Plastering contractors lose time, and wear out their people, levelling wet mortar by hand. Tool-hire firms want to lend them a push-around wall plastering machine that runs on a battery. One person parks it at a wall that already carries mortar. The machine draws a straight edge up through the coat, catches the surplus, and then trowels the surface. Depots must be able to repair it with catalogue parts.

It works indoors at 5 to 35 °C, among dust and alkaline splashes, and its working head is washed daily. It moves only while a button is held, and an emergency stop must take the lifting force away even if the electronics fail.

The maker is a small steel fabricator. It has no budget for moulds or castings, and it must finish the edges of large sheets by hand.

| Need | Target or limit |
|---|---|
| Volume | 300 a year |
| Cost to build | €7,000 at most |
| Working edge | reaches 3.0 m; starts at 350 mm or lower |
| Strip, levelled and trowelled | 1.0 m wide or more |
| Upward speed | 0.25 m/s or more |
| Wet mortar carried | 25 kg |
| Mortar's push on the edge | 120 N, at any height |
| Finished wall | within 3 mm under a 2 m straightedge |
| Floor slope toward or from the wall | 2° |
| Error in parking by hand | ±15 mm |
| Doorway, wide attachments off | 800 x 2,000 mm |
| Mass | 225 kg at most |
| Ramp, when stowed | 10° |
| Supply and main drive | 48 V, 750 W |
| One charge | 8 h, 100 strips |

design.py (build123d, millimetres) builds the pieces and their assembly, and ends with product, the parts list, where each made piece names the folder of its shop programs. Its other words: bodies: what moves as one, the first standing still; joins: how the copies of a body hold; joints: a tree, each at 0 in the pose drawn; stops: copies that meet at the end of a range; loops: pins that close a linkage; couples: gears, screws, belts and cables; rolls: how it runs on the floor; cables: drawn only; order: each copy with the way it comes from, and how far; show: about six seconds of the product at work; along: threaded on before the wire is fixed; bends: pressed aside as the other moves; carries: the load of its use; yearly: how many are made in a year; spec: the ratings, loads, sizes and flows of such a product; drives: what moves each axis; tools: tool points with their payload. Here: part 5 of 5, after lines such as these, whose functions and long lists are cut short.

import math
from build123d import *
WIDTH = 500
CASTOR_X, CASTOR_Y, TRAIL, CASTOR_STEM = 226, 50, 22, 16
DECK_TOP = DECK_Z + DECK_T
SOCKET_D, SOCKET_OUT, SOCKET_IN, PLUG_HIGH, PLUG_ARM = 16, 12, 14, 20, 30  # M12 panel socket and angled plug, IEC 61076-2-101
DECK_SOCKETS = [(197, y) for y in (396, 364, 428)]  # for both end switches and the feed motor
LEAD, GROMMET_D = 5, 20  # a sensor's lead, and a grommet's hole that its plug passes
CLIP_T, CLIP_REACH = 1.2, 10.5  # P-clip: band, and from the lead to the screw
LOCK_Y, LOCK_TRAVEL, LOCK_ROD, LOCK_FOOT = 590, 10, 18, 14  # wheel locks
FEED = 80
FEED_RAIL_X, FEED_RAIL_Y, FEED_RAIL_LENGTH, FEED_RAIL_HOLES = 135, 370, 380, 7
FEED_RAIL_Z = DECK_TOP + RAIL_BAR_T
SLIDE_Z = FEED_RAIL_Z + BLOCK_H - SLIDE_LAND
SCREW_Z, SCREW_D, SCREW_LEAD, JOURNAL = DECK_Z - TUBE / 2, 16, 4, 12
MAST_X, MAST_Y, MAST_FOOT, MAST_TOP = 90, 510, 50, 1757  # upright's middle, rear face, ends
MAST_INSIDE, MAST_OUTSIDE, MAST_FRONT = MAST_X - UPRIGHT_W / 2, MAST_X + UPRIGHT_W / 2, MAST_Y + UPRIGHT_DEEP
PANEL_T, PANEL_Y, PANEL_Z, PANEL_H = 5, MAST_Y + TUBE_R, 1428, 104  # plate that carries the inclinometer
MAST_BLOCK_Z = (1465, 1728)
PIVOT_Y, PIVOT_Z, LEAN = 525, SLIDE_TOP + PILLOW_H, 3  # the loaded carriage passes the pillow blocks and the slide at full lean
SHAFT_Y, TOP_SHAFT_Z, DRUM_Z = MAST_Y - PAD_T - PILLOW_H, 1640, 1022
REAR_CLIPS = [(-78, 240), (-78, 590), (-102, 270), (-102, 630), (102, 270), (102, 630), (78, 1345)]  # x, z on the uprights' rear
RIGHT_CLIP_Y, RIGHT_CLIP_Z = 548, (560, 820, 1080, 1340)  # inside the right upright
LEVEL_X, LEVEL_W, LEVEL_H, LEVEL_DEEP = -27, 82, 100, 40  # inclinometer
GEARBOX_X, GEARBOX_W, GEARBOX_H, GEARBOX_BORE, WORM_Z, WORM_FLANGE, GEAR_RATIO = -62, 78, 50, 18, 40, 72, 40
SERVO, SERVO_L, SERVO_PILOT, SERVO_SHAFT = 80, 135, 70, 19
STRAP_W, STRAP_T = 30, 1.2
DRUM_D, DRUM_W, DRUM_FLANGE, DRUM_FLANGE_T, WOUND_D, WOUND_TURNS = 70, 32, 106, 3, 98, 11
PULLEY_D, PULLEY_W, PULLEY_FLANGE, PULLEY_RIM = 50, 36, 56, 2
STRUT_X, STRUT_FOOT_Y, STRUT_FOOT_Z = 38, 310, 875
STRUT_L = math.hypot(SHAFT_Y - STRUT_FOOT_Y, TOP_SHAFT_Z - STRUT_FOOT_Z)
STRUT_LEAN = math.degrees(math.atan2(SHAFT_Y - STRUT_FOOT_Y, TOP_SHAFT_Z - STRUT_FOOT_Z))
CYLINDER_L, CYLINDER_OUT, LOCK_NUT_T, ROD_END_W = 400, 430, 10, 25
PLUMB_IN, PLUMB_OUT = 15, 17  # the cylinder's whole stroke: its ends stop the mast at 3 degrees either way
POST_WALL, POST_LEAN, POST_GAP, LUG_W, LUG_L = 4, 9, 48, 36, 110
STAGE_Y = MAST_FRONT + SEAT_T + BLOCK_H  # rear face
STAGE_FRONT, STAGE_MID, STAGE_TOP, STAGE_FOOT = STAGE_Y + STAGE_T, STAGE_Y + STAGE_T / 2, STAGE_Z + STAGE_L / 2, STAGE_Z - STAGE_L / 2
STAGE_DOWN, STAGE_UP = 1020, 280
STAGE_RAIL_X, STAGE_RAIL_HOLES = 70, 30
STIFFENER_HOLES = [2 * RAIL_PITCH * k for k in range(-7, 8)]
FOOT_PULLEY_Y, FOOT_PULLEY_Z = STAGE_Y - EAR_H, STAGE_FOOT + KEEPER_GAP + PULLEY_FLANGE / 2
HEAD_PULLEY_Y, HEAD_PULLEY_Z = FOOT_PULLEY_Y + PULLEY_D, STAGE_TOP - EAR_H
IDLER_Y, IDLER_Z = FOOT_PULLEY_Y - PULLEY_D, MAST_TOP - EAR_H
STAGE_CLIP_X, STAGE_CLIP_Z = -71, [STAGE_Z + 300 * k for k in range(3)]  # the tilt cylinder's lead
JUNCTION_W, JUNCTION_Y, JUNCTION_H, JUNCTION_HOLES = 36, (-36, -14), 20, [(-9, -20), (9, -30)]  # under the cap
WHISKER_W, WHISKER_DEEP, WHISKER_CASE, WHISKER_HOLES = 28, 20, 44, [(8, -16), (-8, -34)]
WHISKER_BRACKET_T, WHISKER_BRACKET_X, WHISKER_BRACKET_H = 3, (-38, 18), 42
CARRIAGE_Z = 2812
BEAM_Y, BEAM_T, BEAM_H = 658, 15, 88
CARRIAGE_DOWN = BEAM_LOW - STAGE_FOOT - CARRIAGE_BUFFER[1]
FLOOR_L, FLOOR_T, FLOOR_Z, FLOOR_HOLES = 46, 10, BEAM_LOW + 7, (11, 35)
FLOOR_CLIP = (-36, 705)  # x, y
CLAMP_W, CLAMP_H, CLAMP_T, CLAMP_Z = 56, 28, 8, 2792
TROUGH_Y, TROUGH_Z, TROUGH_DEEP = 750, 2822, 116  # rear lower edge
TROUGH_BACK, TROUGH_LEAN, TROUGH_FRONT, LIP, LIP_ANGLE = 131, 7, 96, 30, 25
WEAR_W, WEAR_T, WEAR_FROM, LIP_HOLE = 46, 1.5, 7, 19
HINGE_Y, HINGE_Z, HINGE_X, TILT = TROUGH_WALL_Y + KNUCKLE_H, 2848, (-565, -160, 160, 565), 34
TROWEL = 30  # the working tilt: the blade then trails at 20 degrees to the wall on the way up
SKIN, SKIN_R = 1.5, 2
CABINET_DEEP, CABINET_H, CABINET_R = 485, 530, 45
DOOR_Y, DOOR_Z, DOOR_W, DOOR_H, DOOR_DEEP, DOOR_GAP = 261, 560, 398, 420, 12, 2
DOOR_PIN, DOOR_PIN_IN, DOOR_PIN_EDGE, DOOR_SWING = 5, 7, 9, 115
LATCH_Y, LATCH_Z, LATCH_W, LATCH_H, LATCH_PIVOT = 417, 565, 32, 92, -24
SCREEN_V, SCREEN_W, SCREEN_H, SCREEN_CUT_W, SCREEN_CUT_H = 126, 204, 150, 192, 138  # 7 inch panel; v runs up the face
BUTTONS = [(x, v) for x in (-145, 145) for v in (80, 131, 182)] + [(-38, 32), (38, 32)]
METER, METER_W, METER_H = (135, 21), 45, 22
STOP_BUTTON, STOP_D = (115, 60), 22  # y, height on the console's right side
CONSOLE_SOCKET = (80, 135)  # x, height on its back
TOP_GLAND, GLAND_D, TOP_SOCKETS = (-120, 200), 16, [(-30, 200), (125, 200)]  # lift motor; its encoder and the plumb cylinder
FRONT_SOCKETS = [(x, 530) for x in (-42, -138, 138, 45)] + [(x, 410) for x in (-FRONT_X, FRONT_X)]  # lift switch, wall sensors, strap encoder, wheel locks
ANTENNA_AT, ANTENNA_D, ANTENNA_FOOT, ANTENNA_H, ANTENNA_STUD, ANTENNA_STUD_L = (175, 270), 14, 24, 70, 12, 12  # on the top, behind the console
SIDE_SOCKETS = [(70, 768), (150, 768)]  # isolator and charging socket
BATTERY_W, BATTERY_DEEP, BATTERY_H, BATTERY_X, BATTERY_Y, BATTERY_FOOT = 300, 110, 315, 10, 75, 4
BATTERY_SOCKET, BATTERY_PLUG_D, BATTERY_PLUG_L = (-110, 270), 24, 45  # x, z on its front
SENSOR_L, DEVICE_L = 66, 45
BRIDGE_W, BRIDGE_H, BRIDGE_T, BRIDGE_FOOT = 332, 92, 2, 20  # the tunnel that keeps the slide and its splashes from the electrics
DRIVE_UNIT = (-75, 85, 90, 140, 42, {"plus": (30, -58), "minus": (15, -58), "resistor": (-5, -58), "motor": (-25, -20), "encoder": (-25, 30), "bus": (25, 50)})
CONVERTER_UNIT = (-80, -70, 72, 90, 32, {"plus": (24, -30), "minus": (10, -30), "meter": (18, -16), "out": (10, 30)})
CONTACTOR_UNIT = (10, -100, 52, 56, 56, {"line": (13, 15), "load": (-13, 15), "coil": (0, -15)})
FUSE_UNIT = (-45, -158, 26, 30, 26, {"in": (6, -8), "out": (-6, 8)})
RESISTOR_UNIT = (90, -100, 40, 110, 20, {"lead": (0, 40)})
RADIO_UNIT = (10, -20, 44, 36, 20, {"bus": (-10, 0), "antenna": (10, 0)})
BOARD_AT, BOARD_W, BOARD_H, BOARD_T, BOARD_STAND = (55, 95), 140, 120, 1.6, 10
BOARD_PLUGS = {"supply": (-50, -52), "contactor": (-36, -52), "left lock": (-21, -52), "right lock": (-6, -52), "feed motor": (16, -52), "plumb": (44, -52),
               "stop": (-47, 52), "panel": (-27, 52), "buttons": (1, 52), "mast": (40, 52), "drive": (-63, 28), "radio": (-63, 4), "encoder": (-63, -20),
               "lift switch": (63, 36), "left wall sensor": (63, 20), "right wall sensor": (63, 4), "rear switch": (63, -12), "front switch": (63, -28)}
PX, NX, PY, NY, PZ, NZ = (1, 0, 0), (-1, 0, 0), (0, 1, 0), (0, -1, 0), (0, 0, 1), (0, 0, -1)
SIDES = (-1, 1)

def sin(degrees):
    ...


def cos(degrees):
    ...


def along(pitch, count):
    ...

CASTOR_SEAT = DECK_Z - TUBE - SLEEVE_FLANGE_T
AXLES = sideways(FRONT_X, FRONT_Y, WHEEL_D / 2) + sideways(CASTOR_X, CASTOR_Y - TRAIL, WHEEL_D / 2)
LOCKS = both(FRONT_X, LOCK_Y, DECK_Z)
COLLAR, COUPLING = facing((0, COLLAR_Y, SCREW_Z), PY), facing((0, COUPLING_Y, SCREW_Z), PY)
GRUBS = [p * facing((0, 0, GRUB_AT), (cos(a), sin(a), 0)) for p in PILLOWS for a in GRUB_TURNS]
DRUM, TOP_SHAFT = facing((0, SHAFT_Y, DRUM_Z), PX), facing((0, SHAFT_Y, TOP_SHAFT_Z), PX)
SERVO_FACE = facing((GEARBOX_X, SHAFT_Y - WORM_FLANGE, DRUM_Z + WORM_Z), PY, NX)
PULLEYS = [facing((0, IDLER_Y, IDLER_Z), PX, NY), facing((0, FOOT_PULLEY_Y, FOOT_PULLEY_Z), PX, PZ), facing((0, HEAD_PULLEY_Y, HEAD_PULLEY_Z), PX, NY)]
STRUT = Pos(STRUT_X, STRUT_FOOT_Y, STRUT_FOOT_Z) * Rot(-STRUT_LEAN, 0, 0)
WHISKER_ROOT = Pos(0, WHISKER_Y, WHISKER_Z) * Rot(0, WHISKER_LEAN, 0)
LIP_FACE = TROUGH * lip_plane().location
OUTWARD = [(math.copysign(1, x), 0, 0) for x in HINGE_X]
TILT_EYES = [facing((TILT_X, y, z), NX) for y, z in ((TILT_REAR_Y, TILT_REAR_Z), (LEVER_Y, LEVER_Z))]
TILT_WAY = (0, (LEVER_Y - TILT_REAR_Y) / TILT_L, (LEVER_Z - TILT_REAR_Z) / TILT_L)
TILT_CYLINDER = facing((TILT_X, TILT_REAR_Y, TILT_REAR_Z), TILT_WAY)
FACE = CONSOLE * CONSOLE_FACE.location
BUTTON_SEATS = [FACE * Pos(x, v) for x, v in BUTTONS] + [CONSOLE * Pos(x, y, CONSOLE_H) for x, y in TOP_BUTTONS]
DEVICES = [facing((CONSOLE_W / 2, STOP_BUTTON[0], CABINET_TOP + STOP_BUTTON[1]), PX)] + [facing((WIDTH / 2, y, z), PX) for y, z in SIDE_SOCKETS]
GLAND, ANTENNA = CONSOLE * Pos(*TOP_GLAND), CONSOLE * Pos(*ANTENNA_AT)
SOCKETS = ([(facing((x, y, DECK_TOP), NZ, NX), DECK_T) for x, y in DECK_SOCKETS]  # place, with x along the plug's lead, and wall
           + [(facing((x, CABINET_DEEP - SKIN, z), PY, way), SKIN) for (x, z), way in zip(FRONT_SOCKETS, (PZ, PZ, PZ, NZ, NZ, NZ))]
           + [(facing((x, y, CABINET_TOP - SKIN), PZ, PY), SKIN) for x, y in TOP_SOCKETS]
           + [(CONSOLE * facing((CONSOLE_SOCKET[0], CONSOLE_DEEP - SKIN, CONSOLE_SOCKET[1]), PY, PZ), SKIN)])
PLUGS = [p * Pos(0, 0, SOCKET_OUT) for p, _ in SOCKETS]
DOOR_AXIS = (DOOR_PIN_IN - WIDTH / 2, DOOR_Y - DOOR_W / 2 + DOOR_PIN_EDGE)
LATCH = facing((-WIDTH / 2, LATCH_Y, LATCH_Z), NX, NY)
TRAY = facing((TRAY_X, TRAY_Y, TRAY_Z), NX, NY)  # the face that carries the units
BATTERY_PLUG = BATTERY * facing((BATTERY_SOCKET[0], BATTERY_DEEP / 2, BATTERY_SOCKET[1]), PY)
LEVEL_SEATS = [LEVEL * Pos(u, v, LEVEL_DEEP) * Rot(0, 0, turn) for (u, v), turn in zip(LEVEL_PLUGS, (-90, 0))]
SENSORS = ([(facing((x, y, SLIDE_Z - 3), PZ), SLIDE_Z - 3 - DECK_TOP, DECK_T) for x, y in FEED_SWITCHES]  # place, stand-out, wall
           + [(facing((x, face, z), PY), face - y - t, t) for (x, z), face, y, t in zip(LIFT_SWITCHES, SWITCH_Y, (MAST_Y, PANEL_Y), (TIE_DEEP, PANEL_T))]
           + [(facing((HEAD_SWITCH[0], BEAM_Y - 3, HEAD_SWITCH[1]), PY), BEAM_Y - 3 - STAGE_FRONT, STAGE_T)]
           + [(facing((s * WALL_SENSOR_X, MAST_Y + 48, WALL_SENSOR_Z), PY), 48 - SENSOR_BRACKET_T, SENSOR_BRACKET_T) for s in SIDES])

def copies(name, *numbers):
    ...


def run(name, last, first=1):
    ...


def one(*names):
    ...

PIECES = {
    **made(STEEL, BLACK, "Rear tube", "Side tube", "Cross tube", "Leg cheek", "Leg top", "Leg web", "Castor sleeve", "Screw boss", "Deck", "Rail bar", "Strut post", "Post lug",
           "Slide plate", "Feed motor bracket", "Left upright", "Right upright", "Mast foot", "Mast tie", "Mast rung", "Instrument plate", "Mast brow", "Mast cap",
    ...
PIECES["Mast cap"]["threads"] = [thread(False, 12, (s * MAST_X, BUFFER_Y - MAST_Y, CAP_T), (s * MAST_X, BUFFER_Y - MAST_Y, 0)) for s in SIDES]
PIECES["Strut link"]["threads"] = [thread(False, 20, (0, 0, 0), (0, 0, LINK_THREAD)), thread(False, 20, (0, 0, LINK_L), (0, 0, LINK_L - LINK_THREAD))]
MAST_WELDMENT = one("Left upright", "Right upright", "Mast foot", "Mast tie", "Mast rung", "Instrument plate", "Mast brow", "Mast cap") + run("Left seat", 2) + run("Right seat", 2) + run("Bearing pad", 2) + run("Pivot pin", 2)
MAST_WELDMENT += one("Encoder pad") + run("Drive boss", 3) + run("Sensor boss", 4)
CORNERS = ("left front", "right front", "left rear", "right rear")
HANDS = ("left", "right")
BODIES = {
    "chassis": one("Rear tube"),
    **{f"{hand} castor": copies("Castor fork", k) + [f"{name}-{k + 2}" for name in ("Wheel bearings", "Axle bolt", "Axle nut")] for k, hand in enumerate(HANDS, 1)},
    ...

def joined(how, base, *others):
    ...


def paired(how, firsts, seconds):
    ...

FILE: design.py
JOINS = [
    # MIG fillets on chassis and mast
    *joined("weld", "Rear tube-1", *run("Side tube", 2), "Screw boss-1"),
    *joined("weld", "Side tube-1", *run("Cross tube", 2), "Castor sleeve-1", "Leg web-1", "Leg cheek-1", "Leg top-1"),
    *joined("weld", "Side tube-2", *run("Cross tube", 2), "Castor sleeve-2", "Leg web-4", "Leg cheek-4", "Leg top-2"),
    *[join for k in range(1, 5) for leg in [(k + 1) // 2] for join in joined("weld", f"Leg cheek-{k}", f"Leg top-{leg}", *run("Leg web", 3 * leg, 3 * leg - 2))],
    *joined("weld", "Cross tube-1", "Screw boss-2"),
    *joined("weld", "Deck-1", "Rear tube-1", *run("Side tube", 2), *run("Cross tube", 2), *run("Rail bar", 2)),
    *joined("weld", "Strut post-1", "Slide plate-1", *run("Post lug", 2)),
    *[join for upright_copy in MAST_WELDMENT[:2] for join in joined("weld", upright_copy, *MAST_WELDMENT[2:8])],
    *joined("weld", "Left upright-1", *run("Left seat", 2), "Bearing pad-1", "Pivot pin-1", *run("Drive boss", 3), *run("Sensor boss", 2)),
    *joined("weld", "Right upright-1", *run("Right seat", 2), "Bearing pad-2", "Encoder pad-1", "Pivot pin-2", *run("Sensor boss", 4, 3)),
    # TIG stitches on the cabinet, ground flush outside
    *joined("weld", "Cabinet wrap-1", *one("Rear panel", "Front panel", "Console", "Console shell", "Door frame"), *run("Plate boss", 4)),
    *joined("weld", "Console-1", "Console shell-1", *run("Handle backing", 2)),
    # a tight TIG seam at each end of the trough
    *joined("weld", "Trough-1", *run("Trough end", 2)),
    *paired("press", run("Screw bush", 3), copies("Screw boss", 1, 2, 2)),
    *paired("press", run("Hinge bush", 10), run("Fixed knuckle", 5) + one("Tilt lever") + run("Blade knuckle", 4)),
    *paired("press", run("Pulley outer ring", 6), copies("Strap pulley", 1, 1, 2, 2, 3, 3)),
    *joined("press", "Coupling pin-1", "Thrust collar-1"),
    *paired("press", run("Pillow pin", 8), 4 * one("Slide plate") + 2 * one("Bearing pad") + 2 * one("Encoder pad")),
    *joined("press", "Post boot-1", *run("Post lug", 2)),
    *joined("press", "Battery shelf-1", *run("Battery nut", 2)),
    *joined("tie", "Strap end-1", "Anchor pin-2"),  # the strap is laid round the pin and sewn to itself
    *paired("snap", run("Pulley clip", 4) + run("Hinge clip", 6) + run("Door clip", 2), run("Pulley pin", 3) + one("Strut pin") + run("Hinge pin", 6) + run("Door pin", 2)),
    *joined("snap", "Console shell-1", *run("Blind grommet", 2)),
    *joined("snap", "Feed guard-1", "Grommet-1"),
    *joined("snap", "Console-1", "Charge meter-1"),
    *joined("glue", "Door gasket-1", "Door frame-1"),
]


# ---- Axes
def spot(place, x=0, y=0, z=0):
    return tuple((place * Pos(x, y, z)).position)


def joint(kind, name, on, at, axis, travel=None, moves=None, **more):
    return {"name": name, "type": kind, "on": on, "moves": moves or name, "at": list(at), "axis": list(axis), **({"range": list(travel)} if travel else {}), **more}


STRUT_WAY = (0, sin(STRUT_LEAN), cos(STRUT_LEAN))

JOINTS = [
    *[joint("hinge", f"{hand} castor", "chassis", (s * CASTOR_X, CASTOR_Y, CASTOR_SEAT), PZ) for s, hand in zip(SIDES, HANDS)],
    *[joint("hinge", f"{corner} wheel", on, spot(axle), PX) for corner, on, axle in zip(CORNERS, ("chassis", "chassis", "left castor", "right castor"), AXLES)],
    *[joint("slide", f"{hand} lock", "chassis", spot(place), NZ, (0, LOCK_TRAVEL)) for hand, place in zip(HANDS, LOCKS)],
    joint("slide", "feed", "chassis", (0, FEED_RAIL_Y, FEED_RAIL_Z), PY, (0, FEED), "slide"),
    joint("hinge", "feed screw", "chassis", spot(COUPLING), PY),
    joint("hinge", "plumb", "slide", (0, PIVOT_Y, PIVOT_Z), PX, (-LEAN, LEAN), "mast"),
    joint("hinge", "strut", "slide", spot(STRUT), PX, (-5, 5)),
    joint("slide", "strut rod", "strut", spot(STRUT, z=CYLINDER_L), STRUT_WAY, (-PLUMB_IN, PLUMB_OUT)),
    joint("slide", "stage", "mast", (0, STAGE_Y, MAST_BLOCK_Z[1]), PZ, (-STAGE_DOWN, STAGE_UP), holds_by=one("Lift motor", "Lift rotor")),  # the lift's strap drives it too, and that motor's brake holds it
    joint("slide", "lift", "stage", (0, STAGE_MID, CARRIAGE_Z), PZ, (-CARRIAGE_DOWN, 0), "carriage"),
    joint("hinge", "drum", "mast", spot(DRUM), PX),
    joint("hinge", "lift rotor", "mast", spot(SERVO_FACE), PY),
    joint("hinge", "top shaft", "mast", spot(TOP_SHAFT), PX),
    *[joint("hinge", name, on, spot(place), PX) for name, on, place in zip(("idler", "foot pulley", "head pulley"), ("mast", "stage", "stage"), PULLEYS)],
    joint("hinge", "blade", "carriage", (0, HINGE_Y, HINGE_Z), PX, (0, TILT)),
    joint("hinge", "tilt cylinder", "carriage", spot(TILT_EYES[0]), PX, (-3, 3)),
    joint("slide", "tilt rod", "tilt cylinder", spot(TILT_CYLINDER, z=126), TILT_WAY, (0, 50)),
    joint("hinge", "door", "chassis", (*DOOR_AXIS, DOOR_Z), PZ, (0, DOOR_SWING), after={"latch": 90}),
    joint("hinge", "latch", "door", spot(LATCH, y=LATCH_PIVOT), PX, (0, 90), holds_by=one("Latch handle", "Latch case")),
]
STOPS = [{"joint": name, "at": at, "between": list(pair)} for name, at, *pair in (
    ("feed", 0, "Nut block-1", "Deck-1"), ("feed", FEED, "Nut block-1", "Deck-1"),
    ("lift", -CARRIAGE_DOWN, "Carriage beam-1", "Carriage buffer-1"), ("lift", 0, "Carriage bumper-1", "Stage cap-1"),
    ("stage", -STAGE_DOWN, "Landing arm-1", "Stage buffer-1"), ("stage", STAGE_UP, "Stop peg-1", "Left seat-1"),
    *[row for k, hand in enumerate(HANDS, 1) for row in ((f"{hand} lock", 0, f"Lock rod-{k}", f"Lock tube-{k}"), (f"{hand} lock", LOCK_TRAVEL, f"Brake pad-{k}", f"Tyre-{k}"))],
    ("door", 0, "Door-1", "Door gasket-1"), ("door", DOOR_SWING, "Door-1", "Cabinet wrap-1"))]
LOOPS = [{"between": ["strut rod", "top shaft"], "at": list(spot(STRUT, z=STRUT_L)), "axis": list(PX)},
         {"between": ["tilt rod", "blade"], "at": list(spot(TILT_EYES[1])), "axis": list(PX)}]

# One strap lifts both: the carriage runs up to the stage's cap, then takes the stage with it. The drum turns by the sum of both
# strokes, on a radius that grows from 37 to 51; here each stroke is a couple of its own, on the mean turn
DRUM_TURN = math.degrees(4 / (DRUM_D + WOUND_D))  # degrees a mm
COUPLES = [
    {"follows": "feed screw", "drive": "feed", "ratio": -360 / SCREW_LEAD, "between": one("Feed screw", "Feed nut"), "unit": True},
    {"follows": "lift rotor", "drive": "drum", "ratio": GEAR_RATIO, "between": one("Gearbox worm", "Gearbox output"), "unit": True},
    *[{"follows": "drum", "drive": name, "ratio": DRUM_TURN, "cable": True} for name in ("stage", "lift")],
]
DRIVES = [
    {"joint": "lift", "by": one("Lift motor", "Lift rotor"), "rated": 880, "peak": 1800, "speed": 280, "brake": True},  # the gearbox's 45 N m on the full drum, twice that at the drive's 30 A; it lifts 790 N
    {"joint": "feed", "by": one("Feed motor", "Feed motor shaft"), "rated": 1000, "peak": 1100, "speed": 7},  # 2.7 N m on a lead of 4, at 25%; each small drive peaks at its H-bridge's limit
    {"joint": "plumb", "by": one("Plumb cylinder", "Plumb rod"), "rated": 780, "peak": 830, "speed": 0.7},  # 3 kN and 4 mm/s on an arm of 265 to 340
    {"joint": "blade", "by": one("Tilt cylinder", "Tilt rod"), "rated": 28, "peak": 30, "speed": 17},  # 350 N on an arm of 80
    *[{"joint": f"{hand} lock", "by": [f"Lock motor-{k}", f"Lock rod-{k}"], "rated": 750, "peak": 800, "speed": 6} for k, hand in enumerate(HANDS, 1)],
]

# ---- Cables
def way_through(d, *corners):
    """Straight runs and round bends; a body's name holds for the corners after it."""
    points = []
    for corner in corners:
        if isinstance(corner, str):
            body = corner
        else:
            points.append((body, Vector(corner)))
    ways = [(b - a).normalized() for (_, a), (_, b) in zip(points, points[1:])]
    through = [(*points[0], ways[0])]
    for (body, p), before, after in zip(points[1:], ways, ways[1:]):
        back = 3.3 * d * math.tan(math.radians(before.get_angle(after)) / 2)
        through += [(body, p - before * back, before), (body, p + after * back, after)] if back > 0.5 else [(body, p, after)]
    return through + [(*points[-1], ways[-1])]


def coil(body, start, end, radius, turns):
    """The turns of a retractile cord; they begin and end on its -x side."""
    axis = Plane(start, NX, Vector(end) - Vector(start))
    lead = (Vector(end) - Vector(start)).length / turns
    return [(body, axis.from_local_coords((radius * cos(a), radius * sin(a), lead * a / 360)),
             (axis.y_dir * cos(a) - axis.x_dir * sin(a) + axis.z_dir * (lead / (2 * math.pi * radius))).normalized()) for a in range(0, 360 * turns + 1, 120)]


def cable(d, finish, through):
    return {"d": d, "finish": finish, "through": [[body, [round(c, 2) for c in p], [round(c, 3) for c in way]] for body, p, way in through]}


def lead(d, finish, *corners):
    return cable(d, finish, way_through(d, "chassis", *corners))


def strap_thread(x):
    """One warp of the lifting strap, from the drum round its four pulleys to the carriage. A negative radius turns the other way."""
    r = (PULLEY_D + STRAP_T) / 2
    wheels = [("drum", SHAFT_Y, DRUM_Z, (WOUND_D + STRAP_T) / 2), ("mast", SHAFT_Y, TOP_SHAFT_Z, r), ("mast", IDLER_Y, IDLER_Z, r), ("stage", FOOT_PULLEY_Y, FOOT_PULLEY_Z, -r),
              ("stage", HEAD_PULLEY_Y, HEAD_PULLEY_Z, r), ("carriage", BEAM_Y - STRAP_T / 2, CLAMP_Z + CLAMP_H / 2 + 2, 0)]
    runs = [math.degrees(math.atan2(b[2] - a[2], b[1] - a[1]) + math.asin((b[3] - a[3]) / math.dist(a[1:3], b[1:3]))) for a, b in zip(wheels, wheels[1:])]
    through = [(body, Vector(x, y - radius * sin(a), z + radius * cos(a)), Vector(0, cos(a), sin(a))) for (body, y, z, radius), on, off in zip(wheels, runs[:1] + runs, runs + runs[-1:])
               for a in ([on] if on == off else [on + (off - on) * k / 3 for k in range(4)])]
    _, start, way = through[0]
    return [through[0], ("mast", start + way * 15, way), *through[1:]]


def terminal(unit, name, x):
    """A unit's terminal, and the corner in front of it at x."""
    _, y, z = at = spot(TRAY * Pos(*unit[:2]), *unit[5][name], unit[4])
    return [at, (x, y, z)]


def board_plug(name, x):
    """A plug of the controller board, and the corner in front of it at x."""
    _, y, z = at = spot(TRAY * Pos(*BOARD_AT), *BOARD_PLUGS[name], BOARD_STAND + BOARD_T)
    return [at, (x, y, z)]


def rising(corners, z):
    return [*corners, (*corners[-1][:2], z)]


def rear_of(place, deep, clear, u=0):
    return [spot(place, u, 0, -deep), spot(place, u, 0, -deep - clear)]


def plug_tail(place, clear):
    """Where the lead leaves an angled plug, and the corner beyond it."""
    return [spot(place, PLUG_ARM, 0, PLUG_HIGH), spot(place, PLUG_ARM + clear, 0, PLUG_HIGH)]


def socket_tail(k, clear):
    return rear_of(SOCKETS[k][0], SOCKET_IN, clear)


def link(d, finish, first, *between):
    """From the first terminal, round the corners between, to the last."""
    return lead(d, finish, *first, *between[:-1], *reversed(between[-1]))


RED, DARK, GREY, ORANGE = "red plastic", "black rubber", "grey plastic", "orange plastic"
BUTTON_CHAIN = [9, 5, 4, 3, 7, 6, 0, 1, 2, 8]
BUTTON_TAILS = [(BUTTON_SEATS[k], 25 if k < len(BUTTONS) else 22) for k in BUTTON_CHAIN]
CORD_Y, CORD_R = 581, 14
MOTOR_PLUG, MOTOR_COVER = spot(SERVO_FACE, 0, -SERVO / 2 - 12, -90), spot(SERVO_FACE, z=-SERVO_L)
LEVEL_TOP, LEVEL_MID = PANEL_Z + LEVEL_H / 2, PANEL_Y - LEVEL_DEEP / 2
IN_CLIP = LEAD / 2 + CLIP_T
REAR_LEAD_Y, RIGHT_LEAD_X, STAGE_LEAD_Y, FLOOR_LEAD_Z = MAST_Y - IN_CLIP, MAST_INSIDE - IN_CLIP, STAGE_FRONT + IN_CLIP, FLOOR_Z - FLOOR_T / 2 - IN_CLIP
PLUG_Y, BOW_Z, JUNCTION_Z = CABINET_DEEP - SKIN + SOCKET_OUT + PLUG_HIGH, 700, STAGE_TOP - WHISKER_BRACKET_T - JUNCTION_H / 2
OVER_BATTERY = (DECK_TOP + BRIDGE_H + BATTERY_H + 40, DECK_TOP + BRIDGE_H + BATTERY_H + 50)


def bowed_lead(k, sensor, x):
    """From a sensor at the mast's foot up through its clips, and over in a bow for feed and plumb, to its plug."""
    return lead(LEAD, GREY, "mast", *rear_of(SENSORS[sensor][0], SENSOR_L, 20), (x, 472, 145), (x, REAR_LEAD_Y, 200), (x, REAR_LEAD_Y, BOW_Z),
                "chassis", (FRONT_SOCKETS[k][0], REAR_LEAD_Y - 3, BOW_Z), *reversed(plug_tail(PLUGS[k + 3], 40)))


# 48 V, 35 Ah battery with its own cut-out and fuse, keyed plug, 40 A fuse, isolator, all in 6 mm2:
#   through the contactor to the servo drive (25 A, limited to 30 A peak): lift motor 20 A, its absolute encoder, the braking resistor;
#   to the converter (10 A fuse) and the charge meter. The charging socket (15 A fuse) joins ahead of the 40 A fuse.
# 24 V from the converter, which limits it to 15 A, to the controller board:
#   always on, behind a 2 A resettable fuse: touch panel, radio, inclinometer and the servo drive's logic, on RS-485;
#     strap encoder, five end switches, two wall sensors, whisker, both locks' end switches, the contactor's auxiliary contact and ten buttons on inputs;
#   through the stop button's first contact (10 A): the contactor's coil (0.2 A) and the H-bridges for the feed (3 A), plumb (3 A) and tilt (1.5 A), or for both wheel locks (1.5 A each);
#   from there through a 1.1 A fuse and its second contact, on the drive's control lead: the safe-torque-off inputs and the supply of the lift's brake (0.5 A).
#   Either contact so takes the lift's torque away and lets its brake fall in, also while the falling load charges the drive.
# The steel cabinet shields the radio, so its antenna stands outside on the top, on a 50 ohm lead.
# 5 V, 0.5 A, are made on the board for its logic, the feed's encoder and the potentiometers of plumb and tilt.
# Wired to the drive's limit inputs, past the controller: the lift rises only while the whisker is free, and lowers only while the carriage is
# under the stage's cap or the stage has landed. A stage that hangs up so stops the lift before the carriage has left it by 30 mm.
# The lift also stops when the strap encoder falls behind the motor's (a slack strap: something is under the head).
# Lift, feed, plumb, tilt and wheel locks run only while a button is held.
CABLES = [
    # the strap is one band, 30 wide; it is drawn as 13 threads
    *[cable(STRAP_T, "#e8e6e0 fabric", strap_thread(x)) for x in along(2 * STRAP_T, 13)],
    # from the battery's plug, behind the post and above the battery's way out
    *[lead(5, colour, *rising([spot(BATTERY_PLUG, u, 0, BATTERY_PLUG_L + out) for out in (0, 20)], z), (100, 195, z), (100, end[1][1], z), *reversed(end))
      for colour, u, z, end in zip((RED, DARK), (4, -4), OVER_BATTERY, (terminal(FUSE_UNIT, "in", 100), terminal(DRIVE_UNIT, "minus", 100)))],
    link(5, RED, terminal(FUSE_UNIT, "out", 112), (112, 386, SIDE_SOCKETS[0][1] - 4), rear_of(DEVICES[1] * Pos(0, -4), DEVICE_L, 93)),
    link(5, RED, rear_of(DEVICES[1] * Pos(0, 4), DEVICE_L, 81), (124, 312, SIDE_SOCKETS[0][1] + 4), terminal(CONTACTOR_UNIT, "line", 124)),
    link(5, RED, terminal(CONTACTOR_UNIT, "load", 140), terminal(DRIVE_UNIT, "plus", 140)),
    link(5, RED, terminal(CONTACTOR_UNIT, "line", 150), terminal(CONVERTER_UNIT, "plus", 150)),
    link(5, DARK, terminal(DRIVE_UNIT, "minus", 156), terminal(CONVERTER_UNIT, "minus", 156)),
    *[link(4, colour, rear_of(DEVICES[2], DEVICE_L, WIDTH / 2 - DEVICE_L - x, u), (x, 375, SIDE_SOCKETS[1][1]), terminal(unit, name, x))
      for colour, u, x, unit, name in ((RED, 4, 88, FUSE_UNIT, "in"), (DARK, -4, 80, DRIVE_UNIT, "minus"))],
    link(6, DARK, terminal(DRIVE_UNIT, "resistor", 132), terminal(RESISTOR_UNIT, "lead", 132)),
    link(7, DARK, terminal(CONVERTER_UNIT, "out", 162), board_plug("supply", 162)),
    link(4, GREY, board_plug("contactor", 148), terminal(CONTACTOR_UNIT, "coil", 148)),
    link(6, GREY, board_plug("drive", 160), terminal(DRIVE_UNIT, "bus", 160)),
    link(4, GREY, board_plug("radio", 176), terminal(RADIO_UNIT, "bus", 176)),
    link(3, DARK, rear_of(ANTENNA, ANTENNA_STUD_L, 28), (186, 190, 790), (186, 190, 600), terminal(RADIO_UNIT, "antenna", 186)),
    link(4, GREY, terminal(CONVERTER_UNIT, "meter", 90), (90, 397, 790), (135, 100, 790), rear_of(FACE * Pos(*METER), 14, 30)),
    link(7, DARK, rising(board_plug("stop", 150), 810), (90, STOP_BUTTON[0], 810), rear_of(DEVICES[0], DEVICE_L, 55)),
    link(5, GREY, rising(board_plug("panel", 140), 800), (0, 135, 800), rear_of(FACE * Pos(0, SCREEN_V), 28, 46)),
    link(3, GREY, rising(board_plug("buttons", 158), 820), (60, 145, 820), (60, 145, 960), rear_of(*BUTTON_TAILS[0], 24, -3)),
    *[link(2, GREY, rear_of(*a, 18, 3), rear_of(*b, 18, -3)) for a, b in zip(BUTTON_TAILS, BUTTON_TAILS[1:])],
    # from the panel sockets to the board and the drive, clear of the post's way
    *[link(LEAD, GREY, socket_tail(k, 60), (x, DECK_SOCKETS[k][1], 440), (x, board_plug(name, x)[1][1], 570), board_plug(name, x))
      for k, (name, x) in enumerate((("rear switch", 164), ("front switch", 158), ("feed motor", 146)))],
    *[link(LEAD, GREY, socket_tail(k, 24), (x, 445, 575 + 6 * k), board_plug(name, x)) for k, name, x in ((3, "lift switch", 104), (4, "left wall sensor", 118), (5, "right wall sensor", 128), (6, "encoder", 96))],
    link(LEAD, GREY, rising(socket_tail(7, 18), 560), (134, 451, 560), board_plug("left lock", 134)),
    link(LEAD, GREY, socket_tail(8, 18), (170, 451, 450), (140, 380, 560), board_plug("right lock", 140)),
    link(6, GREY, socket_tail(9, 45), (108, 200, 780), (108, 435, 780), terminal(DRIVE_UNIT, "encoder", 108)),
    link(6, GREY, socket_tail(10, 100), board_plug("plumb", TOP_SOCKETS[1][0])),
    link(LEAD, GREY, rising(board_plug("mast", 132), 790), (CONSOLE_SOCKET[0], 128, 790), socket_tail(11, 26)),
    # lift motor and brake, its encoder, the plumb cylinder: each with a loop for feed and plumb
    lead(9, ORANGE, *rising(terminal(DRIVE_UNIT, "motor", 120), 795), (120, TOP_GLAND[1], 795), (*TOP_GLAND, 795), (*TOP_GLAND, 975), (GEARBOX_X, 220, 975), (GEARBOX_X, 220, 880),
         "mast", (GEARBOX_X, MOTOR_PLUG[1], 880), MOTOR_PLUG),
    lead(6, DARK, *rising(plug_tail(PLUGS[9], 80), 930), (TOP_SOCKETS[0][0], 205, 960), "mast", (GEARBOX_X, 215, MOTOR_COVER[2]), MOTOR_COVER),
    lead(6, DARK, *rising(plug_tail(PLUGS[10], 115), 930), "strut", spot(STRUT, TOP_SOCKETS[1][0] - STRUT_X, -44, 48), spot(STRUT, 22, -44, 48)),
    # under the deck, and to the wheel locks
    *[link(LEAD, GREY, rear_of(SENSORS[k][0], SENSOR_L, 18), (115, DECK_SOCKETS[k][1], SLIDE_Z - 3 - SENSOR_L - 18), plug_tail(PLUGS[k], 25)) for k in (0, 1)],
    link(LEAD, DARK, [(x, DECK_SOCKETS[2][1], SCREW_Z) for x in (19, 100)], plug_tail(PLUGS[2], 25)),
    *[link(LEAD, DARK, [spot(place, 0, y, 7) for y in (-28, PLUG_Y - LOCK_Y)], plug_tail(seat, 20)) for place, seat in zip(LOCKS, PLUGS[7:9])],
    # the mast's lower sensors and the strap encoder, clipped to the uprights
    *[bowed_lead(k, sensor, x) for k, (sensor, (x, _)) in enumerate(zip((2, 5, 6), REAR_CLIPS[::2]))],
    lead(LEAD, GREY, "mast", spot(TOP_SHAFT, 17, -20, 118), (118, 500, 1588), (118, 500, 1560), (RIGHT_LEAD_X, 500, 1560), (RIGHT_LEAD_X, RIGHT_CLIP_Y, 1535), (RIGHT_LEAD_X, RIGHT_CLIP_Y, 410),
         "chassis", *reversed(plug_tail(PLUGS[6], 90))),
    # console and upper end switch to the mast's junction box, between the strap and the mast
    cable(LEAD, DARK, way_through(LEAD, "chassis", *plug_tail(PLUGS[11], 20), (74, 262, 1075)) + coil("mast", (80, 276, 1092), (80, 419, 1283), 8, 36)
          + way_through(LEAD, "mast", (74, 430, 1297), *[(REAR_CLIPS[6][0], REAR_LEAD_Y, REAR_CLIPS[6][1] + z) for z in (-25, 35)], *reversed(plug_tail(LEVEL_SEATS[1], 45)))),
    lead(LEAD, DARK, "mast", *rising(rear_of(SENSORS[3][0], SENSOR_L, 22), 1340), *reversed(plug_tail(LEVEL_SEATS[0], 26))),
    # from there to the box at the stage's head, with the whisker and the carriage's switch, and on to the tilt cylinder, hung from the stage's middle
    cable(LEAD, DARK, way_through(LEAD, "mast", (LEVEL_X, LEVEL_MID, LEVEL_TOP), (LEVEL_X, LEVEL_MID, LEVEL_TOP + 30), (LEVEL_X, CORD_Y - 10, LEVEL_TOP + 30), (-CORD_R, CORD_Y - 10, LEVEL_TOP + 55))
          + coil("mast", (0, CORD_Y, 1550), (0, CORD_Y, 1775), CORD_R, 9) + coil("stage", (0, CORD_Y, 1775), (-20, CORD_Y, 2790), CORD_R, 36)[1:]
          + way_through(LEAD, "stage", (-46, CORD_Y - 5, 2797), (-70, CORD_Y, 2812), (-70, CORD_Y, JUNCTION_Z), (-JUNCTION_W / 2, CORD_Y, JUNCTION_Z))),
    lead(3, DARK, "stage", *rear_of(WHISKER_ROOT, WHISKER_CASE, 14), (-24, 562, 2802), (0, 578, 2815), (0, 578, JUNCTION_Z - JUNCTION_H / 2)),
    lead(3, DARK, "stage", *rising(rear_of(SENSORS[4][0], SENSOR_L, 12), JUNCTION_Z + 5), (JUNCTION_W / 2, 577, JUNCTION_Z + 5)),
    lead(LEAD, DARK, "stage", (JUNCTION_W / 2, 588, JUNCTION_Z - 4), (35, 588, JUNCTION_Z - 4), (35, 592, 2735), (35, 638, 2715), (STAGE_CLIP_X, 636, STAGE_CLIP_Z[2] + 70),
         *[(STAGE_CLIP_X, STAGE_LEAD_Y, z) for z in (STAGE_CLIP_Z[2] + 30, STAGE_CLIP_Z[0] - 75)], (FLOOR_CLIP[0], 640, STAGE_CLIP_Z[0] - 75),
         "carriage", (FLOOR_CLIP[0], 640, 2750), *[(FLOOR_CLIP[0], y, FLOOR_LEAD_Z) for y in (685, 735)], spot(TILT_CYLINDER, -75, 0, 72), spot(TILT_CYLINDER, -40, 0, 72)),
]

# ---- Order of assembly
def put(names, way=None, travel=30, **more):
    return {"put": [names] if isinstance(names, str) else list(names), **({"from": list(way), "travel": travel} if way else {}), **more}


def group(name, *steps):
    return {"group": name, "steps": list(steps)}


def from_sides(names, travel=30, inward=False):
    """Copies that alternate left and right."""
    return [put(names[k::2], (-s if inward else s, 0, 0), travel) for k, s in enumerate(SIDES)]


def from_ends(names, travel=30):
    """The first half from the left, the rest from the right."""
    half = len(names) // 2
    return [put(names[:half], NX, travel), put(names[half:], PX, travel)]


def way_of(place, sign=1):
    return tuple(round(sign * c, 4) for c in Plane(place).z_dir)


def pulley_steps(k, clip_way):
    left, right = 2 * k - 1, 2 * k
    return group(f"pulley {k}", put(f"Strap pulley-{k}"), *[put([f"Pulley outer ring-{n}", f"Pulley inner ring-{n}"], way) for n, way in ((left, NX), (right, PX))],
                 *from_sides(copies("Pulley shim", left, right)), *from_sides(copies("Pulley ear", left, right)), put(f"Pulley pin-{k}", NX, 75), put(f"Pulley clip-{k}", clip_way))


def bushed(lug, bush, way):
    return group(lug, put(lug), put(f"Hinge bush-{bush}", way, 15))


def pillow_steps(k, way, travel):
    return [put([f"Pillow block-{k}", f"Pillow ring-{k}"], way, travel), *[put(f"Pillow grub screw-{n}", path=[[4.5 * c for c in way_of(GRUBS[n - 1])], [20 * c for c in way]]) for n in (2 * k - 1, 2 * k)]]


def pillow_bolts(last, first, way):
    return [put(run("Pillow washer", last, first), way), put(run("Pillow bolt", last, first), way)]


def clip_steps(last, first, way):
    return [put(run("Lead clip", last, first), way), put(run("Clip screw", last, first), way)]


def socket_steps(last, first, way):
    return [put(run("Panel socket", last, first), tuple(-c for c in way), 15), put(run("Socket nut", last, first), way, 15)]


def sensor_steps(sensor, k, way):
    """One nut in front of the hole, the barrel through both from behind, the other nut from behind."""
    return [put(f"Sensor nut-{2 * k - 1}", way, 20), put(sensor, tuple(-c for c in way), 70), put(f"Sensor nut-{2 * k}", tuple(-c for c in way), 40)]


OUT, IN, LIP_WAY = way_of(FACE), way_of(FACE, -1), way_of(LIP_FACE)
UNIT_NAMES = one("Servo drive", "Converter", "Contactor", "Fuse holder", "Braking resistor", "Radio receiver")
ORDER = [
    # chassis weldment
    put("Rear tube-1"), put(run("Side tube", 2), PY, 60), put(run("Cross tube", 2), PZ, 60), put(run("Castor sleeve", 2), NZ, 50), put(run("Screw boss", 2), NY, 50),
    put(copies("Leg web", 1, 4), PY), put(run("Leg cheek", 4), PY), put(copies("Leg web", 2, 3, 5, 6), PZ, 90), put(run("Leg top", 2), PZ),
    put("Deck-1", PZ), put(run("Rail bar", 2), PZ),
    # wheel locks and wheels
    *[put([f"Lock {name}-{k}" for name in ("motor", "tube", "cap", "rod")], PZ, 110) for k in (1, 2)], put(run("Lock screw", 8), PZ), put(run("Brake shoe", 2), NZ, 150), put(run("Brake pad", 2), NZ, 150),
    put(run("Shoe spacer", 2), NZ, 165), *from_sides(run("Shoe bolt", 2), 90), *from_sides(run("Shoe nut", 2), inward=True),
    *[put([f"Castor stem-{k}", f"Castor fork-{k}"], NZ, 80) for k in (1, 2)], put(run("Castor nut", 2), PZ),
    *[put([f"{name}-{k}" for name in ("Wheel centre", "Tyre", "Wheel bearings")], NZ, 130) for k in range(1, 5)], *from_sides(run("Axle bolt", 4), 95), *from_sides(run("Axle nut", 4), inward=True),
    # feed
    *socket_steps(3, 1, NZ), put("Screw bush-2", NY, 15), put("Screw bush-3", PY, 15),
    group("feed motor", put("Feed motor bracket-1"), put(one("Feed motor", "Feed motor shaft"), PY), put(run("Feed motor screw", 4), NY), put("Feed coupling-1", NY)),
    put("@feed motor", PZ, 80), put(run("Motor bracket screw", 4), PZ),
    group("feed nut", put("Nut block-1"), put("Feed nut-1", NY, 35), put(run("Feed nut screw", 4), NY)), put("@feed nut", NZ, 100), put("Thrust collar-1", NZ, 50),
    put("Feed screw-1", NY, 300), put("Screw bush-1", NY), put("Feed knob-1", NY), put("Knob set screw-1", NZ), put("Coupling pin-1", NZ),
    put(run("Coupling set screw", 2), NZ), *sensor_steps("End switch-1", 1, PZ), *sensor_steps("End switch-2", 2, PZ),
    group("guard", put("Feed guard-1"), put("Grommet-1", PX)), put("@guard", NZ, 60), put(run("Guard screw", 4), NZ, 60),
    put(run("Feed rail", 2), PZ), put(run("Feed rail screw", 2 * FEED_RAIL_HOLES), PZ), put(run("Feed block", 4), PY, 400),
    group("slide", put("Slide plate-1"), put("Strut post-1", PZ), *from_sides(run("Post lug", 2))), put("@slide", PZ), put(run("Slide screw", 16) + run("Nut block screw", 4), PZ),
    group("shelf", put("Battery shelf-1"), put(run("Battery nut", 2), NZ)), put("@shelf", path=[[0, 0, 25], [0, -400, 0]]), put(run("Tunnel screw", 4), PZ),
    put("Battery-1", path=[[0, 20, 0], [0, 0, 100]]), put(run("Battery screw", 2), PZ), put("Battery plug-1", PY),  # it is changed through the doorway
    # fixed mast
    group("mast", put("Left upright-1"), put(run("Drive boss", 3) + run("Sensor boss", 2), NX, 45), put(MAST_WELDMENT[2:7], PX), put("Right upright-1", PX), put(run("Sensor boss", 4, 3), PX, 45),
          put("Mast cap-1", PZ), put(run("Left seat", 2) + run("Right seat", 2), PY), put(run("Bearing pad", 2) + one("Encoder pad"), NY),
          *from_sides(run("Pivot pin", 2), 50), *pillow_steps(1, NX, 40), *pillow_steps(2, PX, 40), *from_sides(run("Sensor bracket", 2)), *from_ends(run("Sensor bracket screw", 4)),
          *sensor_steps("End switch-3", 3, PY), *sensor_steps("End switch-4", 4, PY), *sensor_steps("Wall sensor-1", 6, PY), *sensor_steps("Wall sensor-2", 7, PY),
          pulley_steps(1, PY), put("@pulley 1", NY, 70), put(run("Ear screw", 4), PZ), *clip_steps(7, 1, NY), *clip_steps(11, 8, NX)),
    put("@mast", PY, 250), put(run("Pillow pin", 4), PZ), *pillow_bolts(4, 1, PZ), put("Slide cover-1", path=[[0, 0, 95], [0, -45, 0], [-450, 0, 0]]), put(run("Tunnel screw", 8, 5), PZ),
    # cabinet
    group("cabinet", put("Cabinet wrap-1"), put("Rear panel-1", NY), put("Front panel-1", PY), put("Door frame-1", PX), put(run("Plate boss", 4), NX),
          put("Console shell-1", PZ), group("console", put("Console-1"), put(run("Handle backing", 2), IN)), put("@console", PZ),
          put(run("Handle", 2), OUT), put(run("Handle screw", 4), path=[[20 * c for c in IN], [0, 0, -750]]), put(run("Blind grommet", 2), PY),
          put(one("Touch panel", "Touch screen"), OUT, 40), put("Panel clamp-1", IN), put(one("Charge meter", "Meter display"), OUT),
          put(run("Push button", 8), OUT), put(run("Button nut", 8), IN, 26), put(run("Domed button", 2), PZ), put(run("Button nut", 10, 9), NZ, 24),
          put(one("Stop button", "Isolator", "Charging socket"), PX, 50), put(run("Device nut", 3), NX, 50),
          put(one("Cable gland", "Antenna"), PZ), put(one("Gland nut", "Antenna nut"), NZ), *socket_steps(9, 4, PY), *socket_steps(11, 10, PZ), put("Panel socket-12", path=[[0, -15, 0], [0, 0, -90], [0, -30, 0], [0, 0, -660]]), put("Socket nut-12", PY, 15),
          group("electrics", put("Electrical plate-1"), put(UNIT_NAMES + run("Standoff", 4), NX), put(run("Unit screw", 12), NX, 60), put("Controller board-1", NX), put(run("Board screw", 4), NX)),
          put("@electrics", path=[[-4, 0, 0], [0, 0, -500]]), put(run("Plate screw", 4), path=[[-80, 0, 0], [0, 0, -500]]), put("Door gasket-1", NX),
          group("door", put("Door-1"), put(one("Latch case", "Latch handle"), NX), put("Latch clamp-1", PX)), put("@door", NX, 40), put(run("Door washer", 2), NX),
          put("Door pin-1", NZ, 60), put("Door pin-2", path=[[0, 0, 8], [60, 0, 0], [0, 0, -500]]), put(run("Door clip", 2), NX), put("Latch tongue-1", path=[[10, 0, 0], [0, 0, -300]])),
    put("@cabinet", PZ, 600), put(run("Cabinet screw", 5), NY), *from_ends(run("Cabinet screw", 15, 6)), put("Post boot-1", (0, sin(POST_LEAN), cos(POST_LEAN)), 70),
    put(run("Lead plug", 3), NZ), put(run("Lead plug", 7, 4), PY, 150), put(copies("Lead plug", 8, 9, 12), PY, 15), put(run("Lead plug", 11, 10), PZ),
    # stage and carriage
    group("stage", put("Stage plate-1"), put(run("Stage rail", 2), NY), put(run("Stage rail screw", 2 * STAGE_RAIL_HOLES), NY), *from_sides(run("Stage rail", 4, 3)),
          *from_ends(run("Stage rail screw", 4 * STAGE_RAIL_HOLES, 2 * STAGE_RAIL_HOLES + 1)), put("Strap strip-1", NY), put(run("Strip screw", 7), NY), put(run("Mast block", 4), NZ, 700),
          put(run("Stop peg", 2), NY), put(run("Peg screw", 2), NY, 50), put(run("Stage stiffener", 2), PY), put(run("Stiffener screw", 2 * len(STIFFENER_HOLES)), PY, 40),
          pulley_steps(2, NZ), put("@pulley 2", NY), put(run("Foot ear screw", 4), PY, 40), *clip_steps(14, 12, PY), *sensor_steps("End switch-5", 5, PY),
          group("stage foot", put("Stage foot-1"), put(run("Carriage buffer", 2), PZ)), put("@stage foot", NZ, 40), put(run("Stage foot screw", 4), NZ),
          group("carriage", put("Carriage beam-1"), put("Strap end-1", NY), put("Anchor pin-2", PX, 40), put("Strap clamp-1", NY), put(run("Strap clamp screw", 4), PY), put(run("Carriage bumper", 2), PZ),
                bushed("Fixed knuckle-5", 5, NX), put("@Fixed knuckle-5", PY), put(run("Fixed knuckle screw", 10, 9), PY),
                put(one("Tilt cylinder", "Tilt rod"), PY), put("Hinge pin-5", PX, 35), put("Hinge clip-5", NZ), put("Carriage floor-1", NZ), *clip_steps(15, 15, NZ),
                *from_sides(one("Left cheek", "Right cheek")), *from_sides(run("Beam screw", 4) + run("Floor screw", 4)), *from_sides(run("Block shim", 2), inward=True),
                *from_sides(run("Carriage block", 2), inward=True), *from_ends(run("Cheek screw", 8))),
          put("@carriage", PZ, 150),
          group("stage cap", put("Stage cap-1"), pulley_steps(3, PY), put("@pulley 3", NZ), put(run("Ear screw", 8, 5), PZ), put(run("Landing arm", 2), NZ), put(run("Arm screw", 4), PZ, 40), put(run("Arm nut", 4), NZ),
                put("Whisker bracket-1", NZ), put("Junction box-1", NZ), put(run("Junction screw", 2), NZ, 40), put(one("Whisker switch", "Whisker spring", "Whisker tip"), NY), put(run("Whisker screw", 2), NY)),
          put("@stage cap", PZ, 80), put(run("Stage cap screw", 4), PZ)),
    put("@stage", PY, 100), put(run("Mast block screw", 16), NY, 90), put(run("Buffer nut", 2), PZ), put(run("Stage buffer", 2), PZ, 40),
    put("Inclinometer-1", NY), put(run("Inclinometer screw", 2), NY, 50), put(run("Inclinometer plug", 2), NY),
    # lift drive
    group("lift drive", put(one("Gearbox", "Gearbox output", "Gearbox worm")), put(one("Lift motor", "Lift rotor"), NY, 45), put(run("Lift motor screw", 4), NY, 130),
          put("Gearbox bracket-1", NZ), put(run("Gearbox screw", 4), NZ),
          group("drum", put("Drum shaft-1"), put(one("Gearbox key", "Drum key"), PZ), put("Drum-1", PX, 130), put("Drum set screw-1", PZ), put("Wound strap-1", in_place="wound"), put("Anchor pin-1", PX, 40),
                *from_sides(run("Drum flange", 2), 130), *from_ends(run("Drum flange screw", 8)), *pillow_steps(5, PX, 40)),
          put("@drum", PX, 90)),
    put("@lift drive", path=[[0, -60, 0], [0, 0, 200]]), put(run("Gearbox bracket bolt", 3), NX), *pillow_bolts(10, 9, NY),
    # top shaft and strut
    group("top shaft", put("Top shaft-1"), put("Top roller-1", PX, 160), put("Roller set screw-1", PZ),
          group("strut", put(one("Plumb cylinder", "Plumb rod")), put("Strut nut-1", STRUT_WAY, 45), put("Strut link-1", STRUT_WAY, 40), put("Strut nut-2", STRUT_WAY), put(one("Rod end", "Rod end ring"), STRUT_WAY, 50)),
          put("@strut", PX, 120), put("Shaft spacer-1", PX, 90), *pillow_steps(3, NX, 40), *pillow_steps(4, PX, 70)),

    put("@top shaft", path=[[0, -40, 0], [0, 0, 200]]), put(run("Pillow pin", 8, 5), NY), *pillow_bolts(8, 5, NY), put("Strut pin-1", NX, 75), put("Strut shim-1", PX), put("Pulley clip-4", NY),
    group("encoder", put("Encoder plate-1"), put(one("Encoder", "Encoder hub"), PX), put(run("Encoder screw", 3), NX)), put("@encoder", PX, 40), put("Hub grub screw-1", PZ), put(run("Encoder plate screw", 2), PX),
    # trough and blade
    group("trough", put("Trough-1"), *from_sides(run("Trough end", 2)), put("Wear strip-1", LIP_WAY), put(run("Wear strip screw", 7), LIP_WAY), put(run("Wear strip nut", 7), way_of(LIP_FACE, -1), 15),
          *[step for k, way in enumerate(OUTWARD, 1) for step in (bushed(f"Fixed knuckle-{k}", k, way), put(f"@Fixed knuckle-{k}", PY))], put(run("Fixed knuckle screw", 8), PY), put(run("Knuckle nut", 8), NY),
          group("blade", put("Blade carrier-1"), put("Finishing blade-1", NZ), put("Clamp bar-1", NZ), put(run("Blade screw", 7), NZ), *from_sides(run("Carrier end", 2)), *from_sides(run("Carrier end screw", 4)),
                *[step for k, way in enumerate(reversed(OUTWARD), 1) for step in (bushed(f"Blade knuckle-{k}", k + 6, way), put(f"@Blade knuckle-{k}", PZ))], put(run("Blade knuckle screw", 8), PZ),
                bushed("Tilt lever-1", 6, NX), put("@Tilt lever-1", NY), put(run("Lever screw", 2), NY)),
          put("@blade", PY, 80), put(run("Hinge pin", 2), PX, 35), put(run("Hinge pin", 4, 3), NX, 35), put(run("Hinge clip", 4), PY)),
    put("@trough", PY, 200), put(run("Trough screw", 4), PZ), put("Hinge pin-6", PX, 35), put("Hinge clip-6", NZ),
]

product = {
    "name": "Wall plastering robot",
    "yearly": 300,
    "pieces": PIECES,
    "bodies": BODIES,
    "joins": JOINS,
    "joints": JOINTS,
    "stops": STOPS,
    "loops": LOOPS,
    "couples": COUPLES,
    "drives": DRIVES,
    "bends": [[f"Brake pad-{k}", f"Tyre-{k}"] for k in (1, 2)],
    "tools": [{"on": "Trough-1", "at": [0, TROUGH_Y + TROUGH_DEEP / 2, TROUGH_Z + TROUGH_FRONT / 2], "payload_kg": 25}],  # a trough full of mortar
    "carries": [{"on": ["Trough-1"], "newtons": 250}],
    # It is moved stowed, and then stands to 16 degrees. Raised, fed out and full it stands to 9 sideways and to 4 toward the wall that it works on,
    # so the controller lifts only when both locks report their full stroke, and the inclinometer a level floor and a plumb mast.
    "rolls": {"along": list(PY), "wheels": [[f"{corner} wheel", f"Tyre-{k}"] for k, corner in enumerate(CORNERS, 1)]},
    "cables": CABLES,
    "order": ORDER,
    "show": [
        {"move": {"stage": -STAGE_DOWN}, "seconds": 0.5},
        {"move": {"lift": -CARRIAGE_DOWN, "roll": 150}, "seconds": 0.8},
        {"move": {"left lock": LOCK_TRAVEL, "right lock": LOCK_TRAVEL, "plumb": 2}, "seconds": 0.4},
        {"move": {"feed": 70, "plumb": 0}, "seconds": 0.4},
        {"move": {"lift": 0}, "seconds": 0.9, "steady": True},  # the trough's edge screeds the mortar on the way up
        {"move": {"stage": STAGE_UP}, "seconds": 0.7, "steady": True},
        {"move": {"feed": 0}, "seconds": 0.3},  # the head comes down clear of the wall
        {"move": {"stage": -STAGE_DOWN}, "seconds": 0.4},
        {"move": {"lift": -CARRIAGE_DOWN, "blade": TROWEL}, "seconds": 0.5},
        {"move": {"feed": 36}, "seconds": 0.3},  # the blade takes the edge's place, and trowels on a second way up
        {"move": {"lift": 0}, "seconds": 0.7, "steady": True},
        {"move": {"stage": STAGE_UP}, "seconds": 0.6, "steady": True},
        {"move": {"feed": 0, "blade": 0, "stage": 0}, "seconds": 0.4},
    ],
    "spec": {"grams": 187000, "volts": 48, "watts": 750,
             "loads": [{"on": "Wear strip-1", "newtons": 120, "way": list(NY), "at": list(spot(LIP_FACE, y=WEAR_FROM + WEAR_W))}]},  # the mortar's push on the edge
}
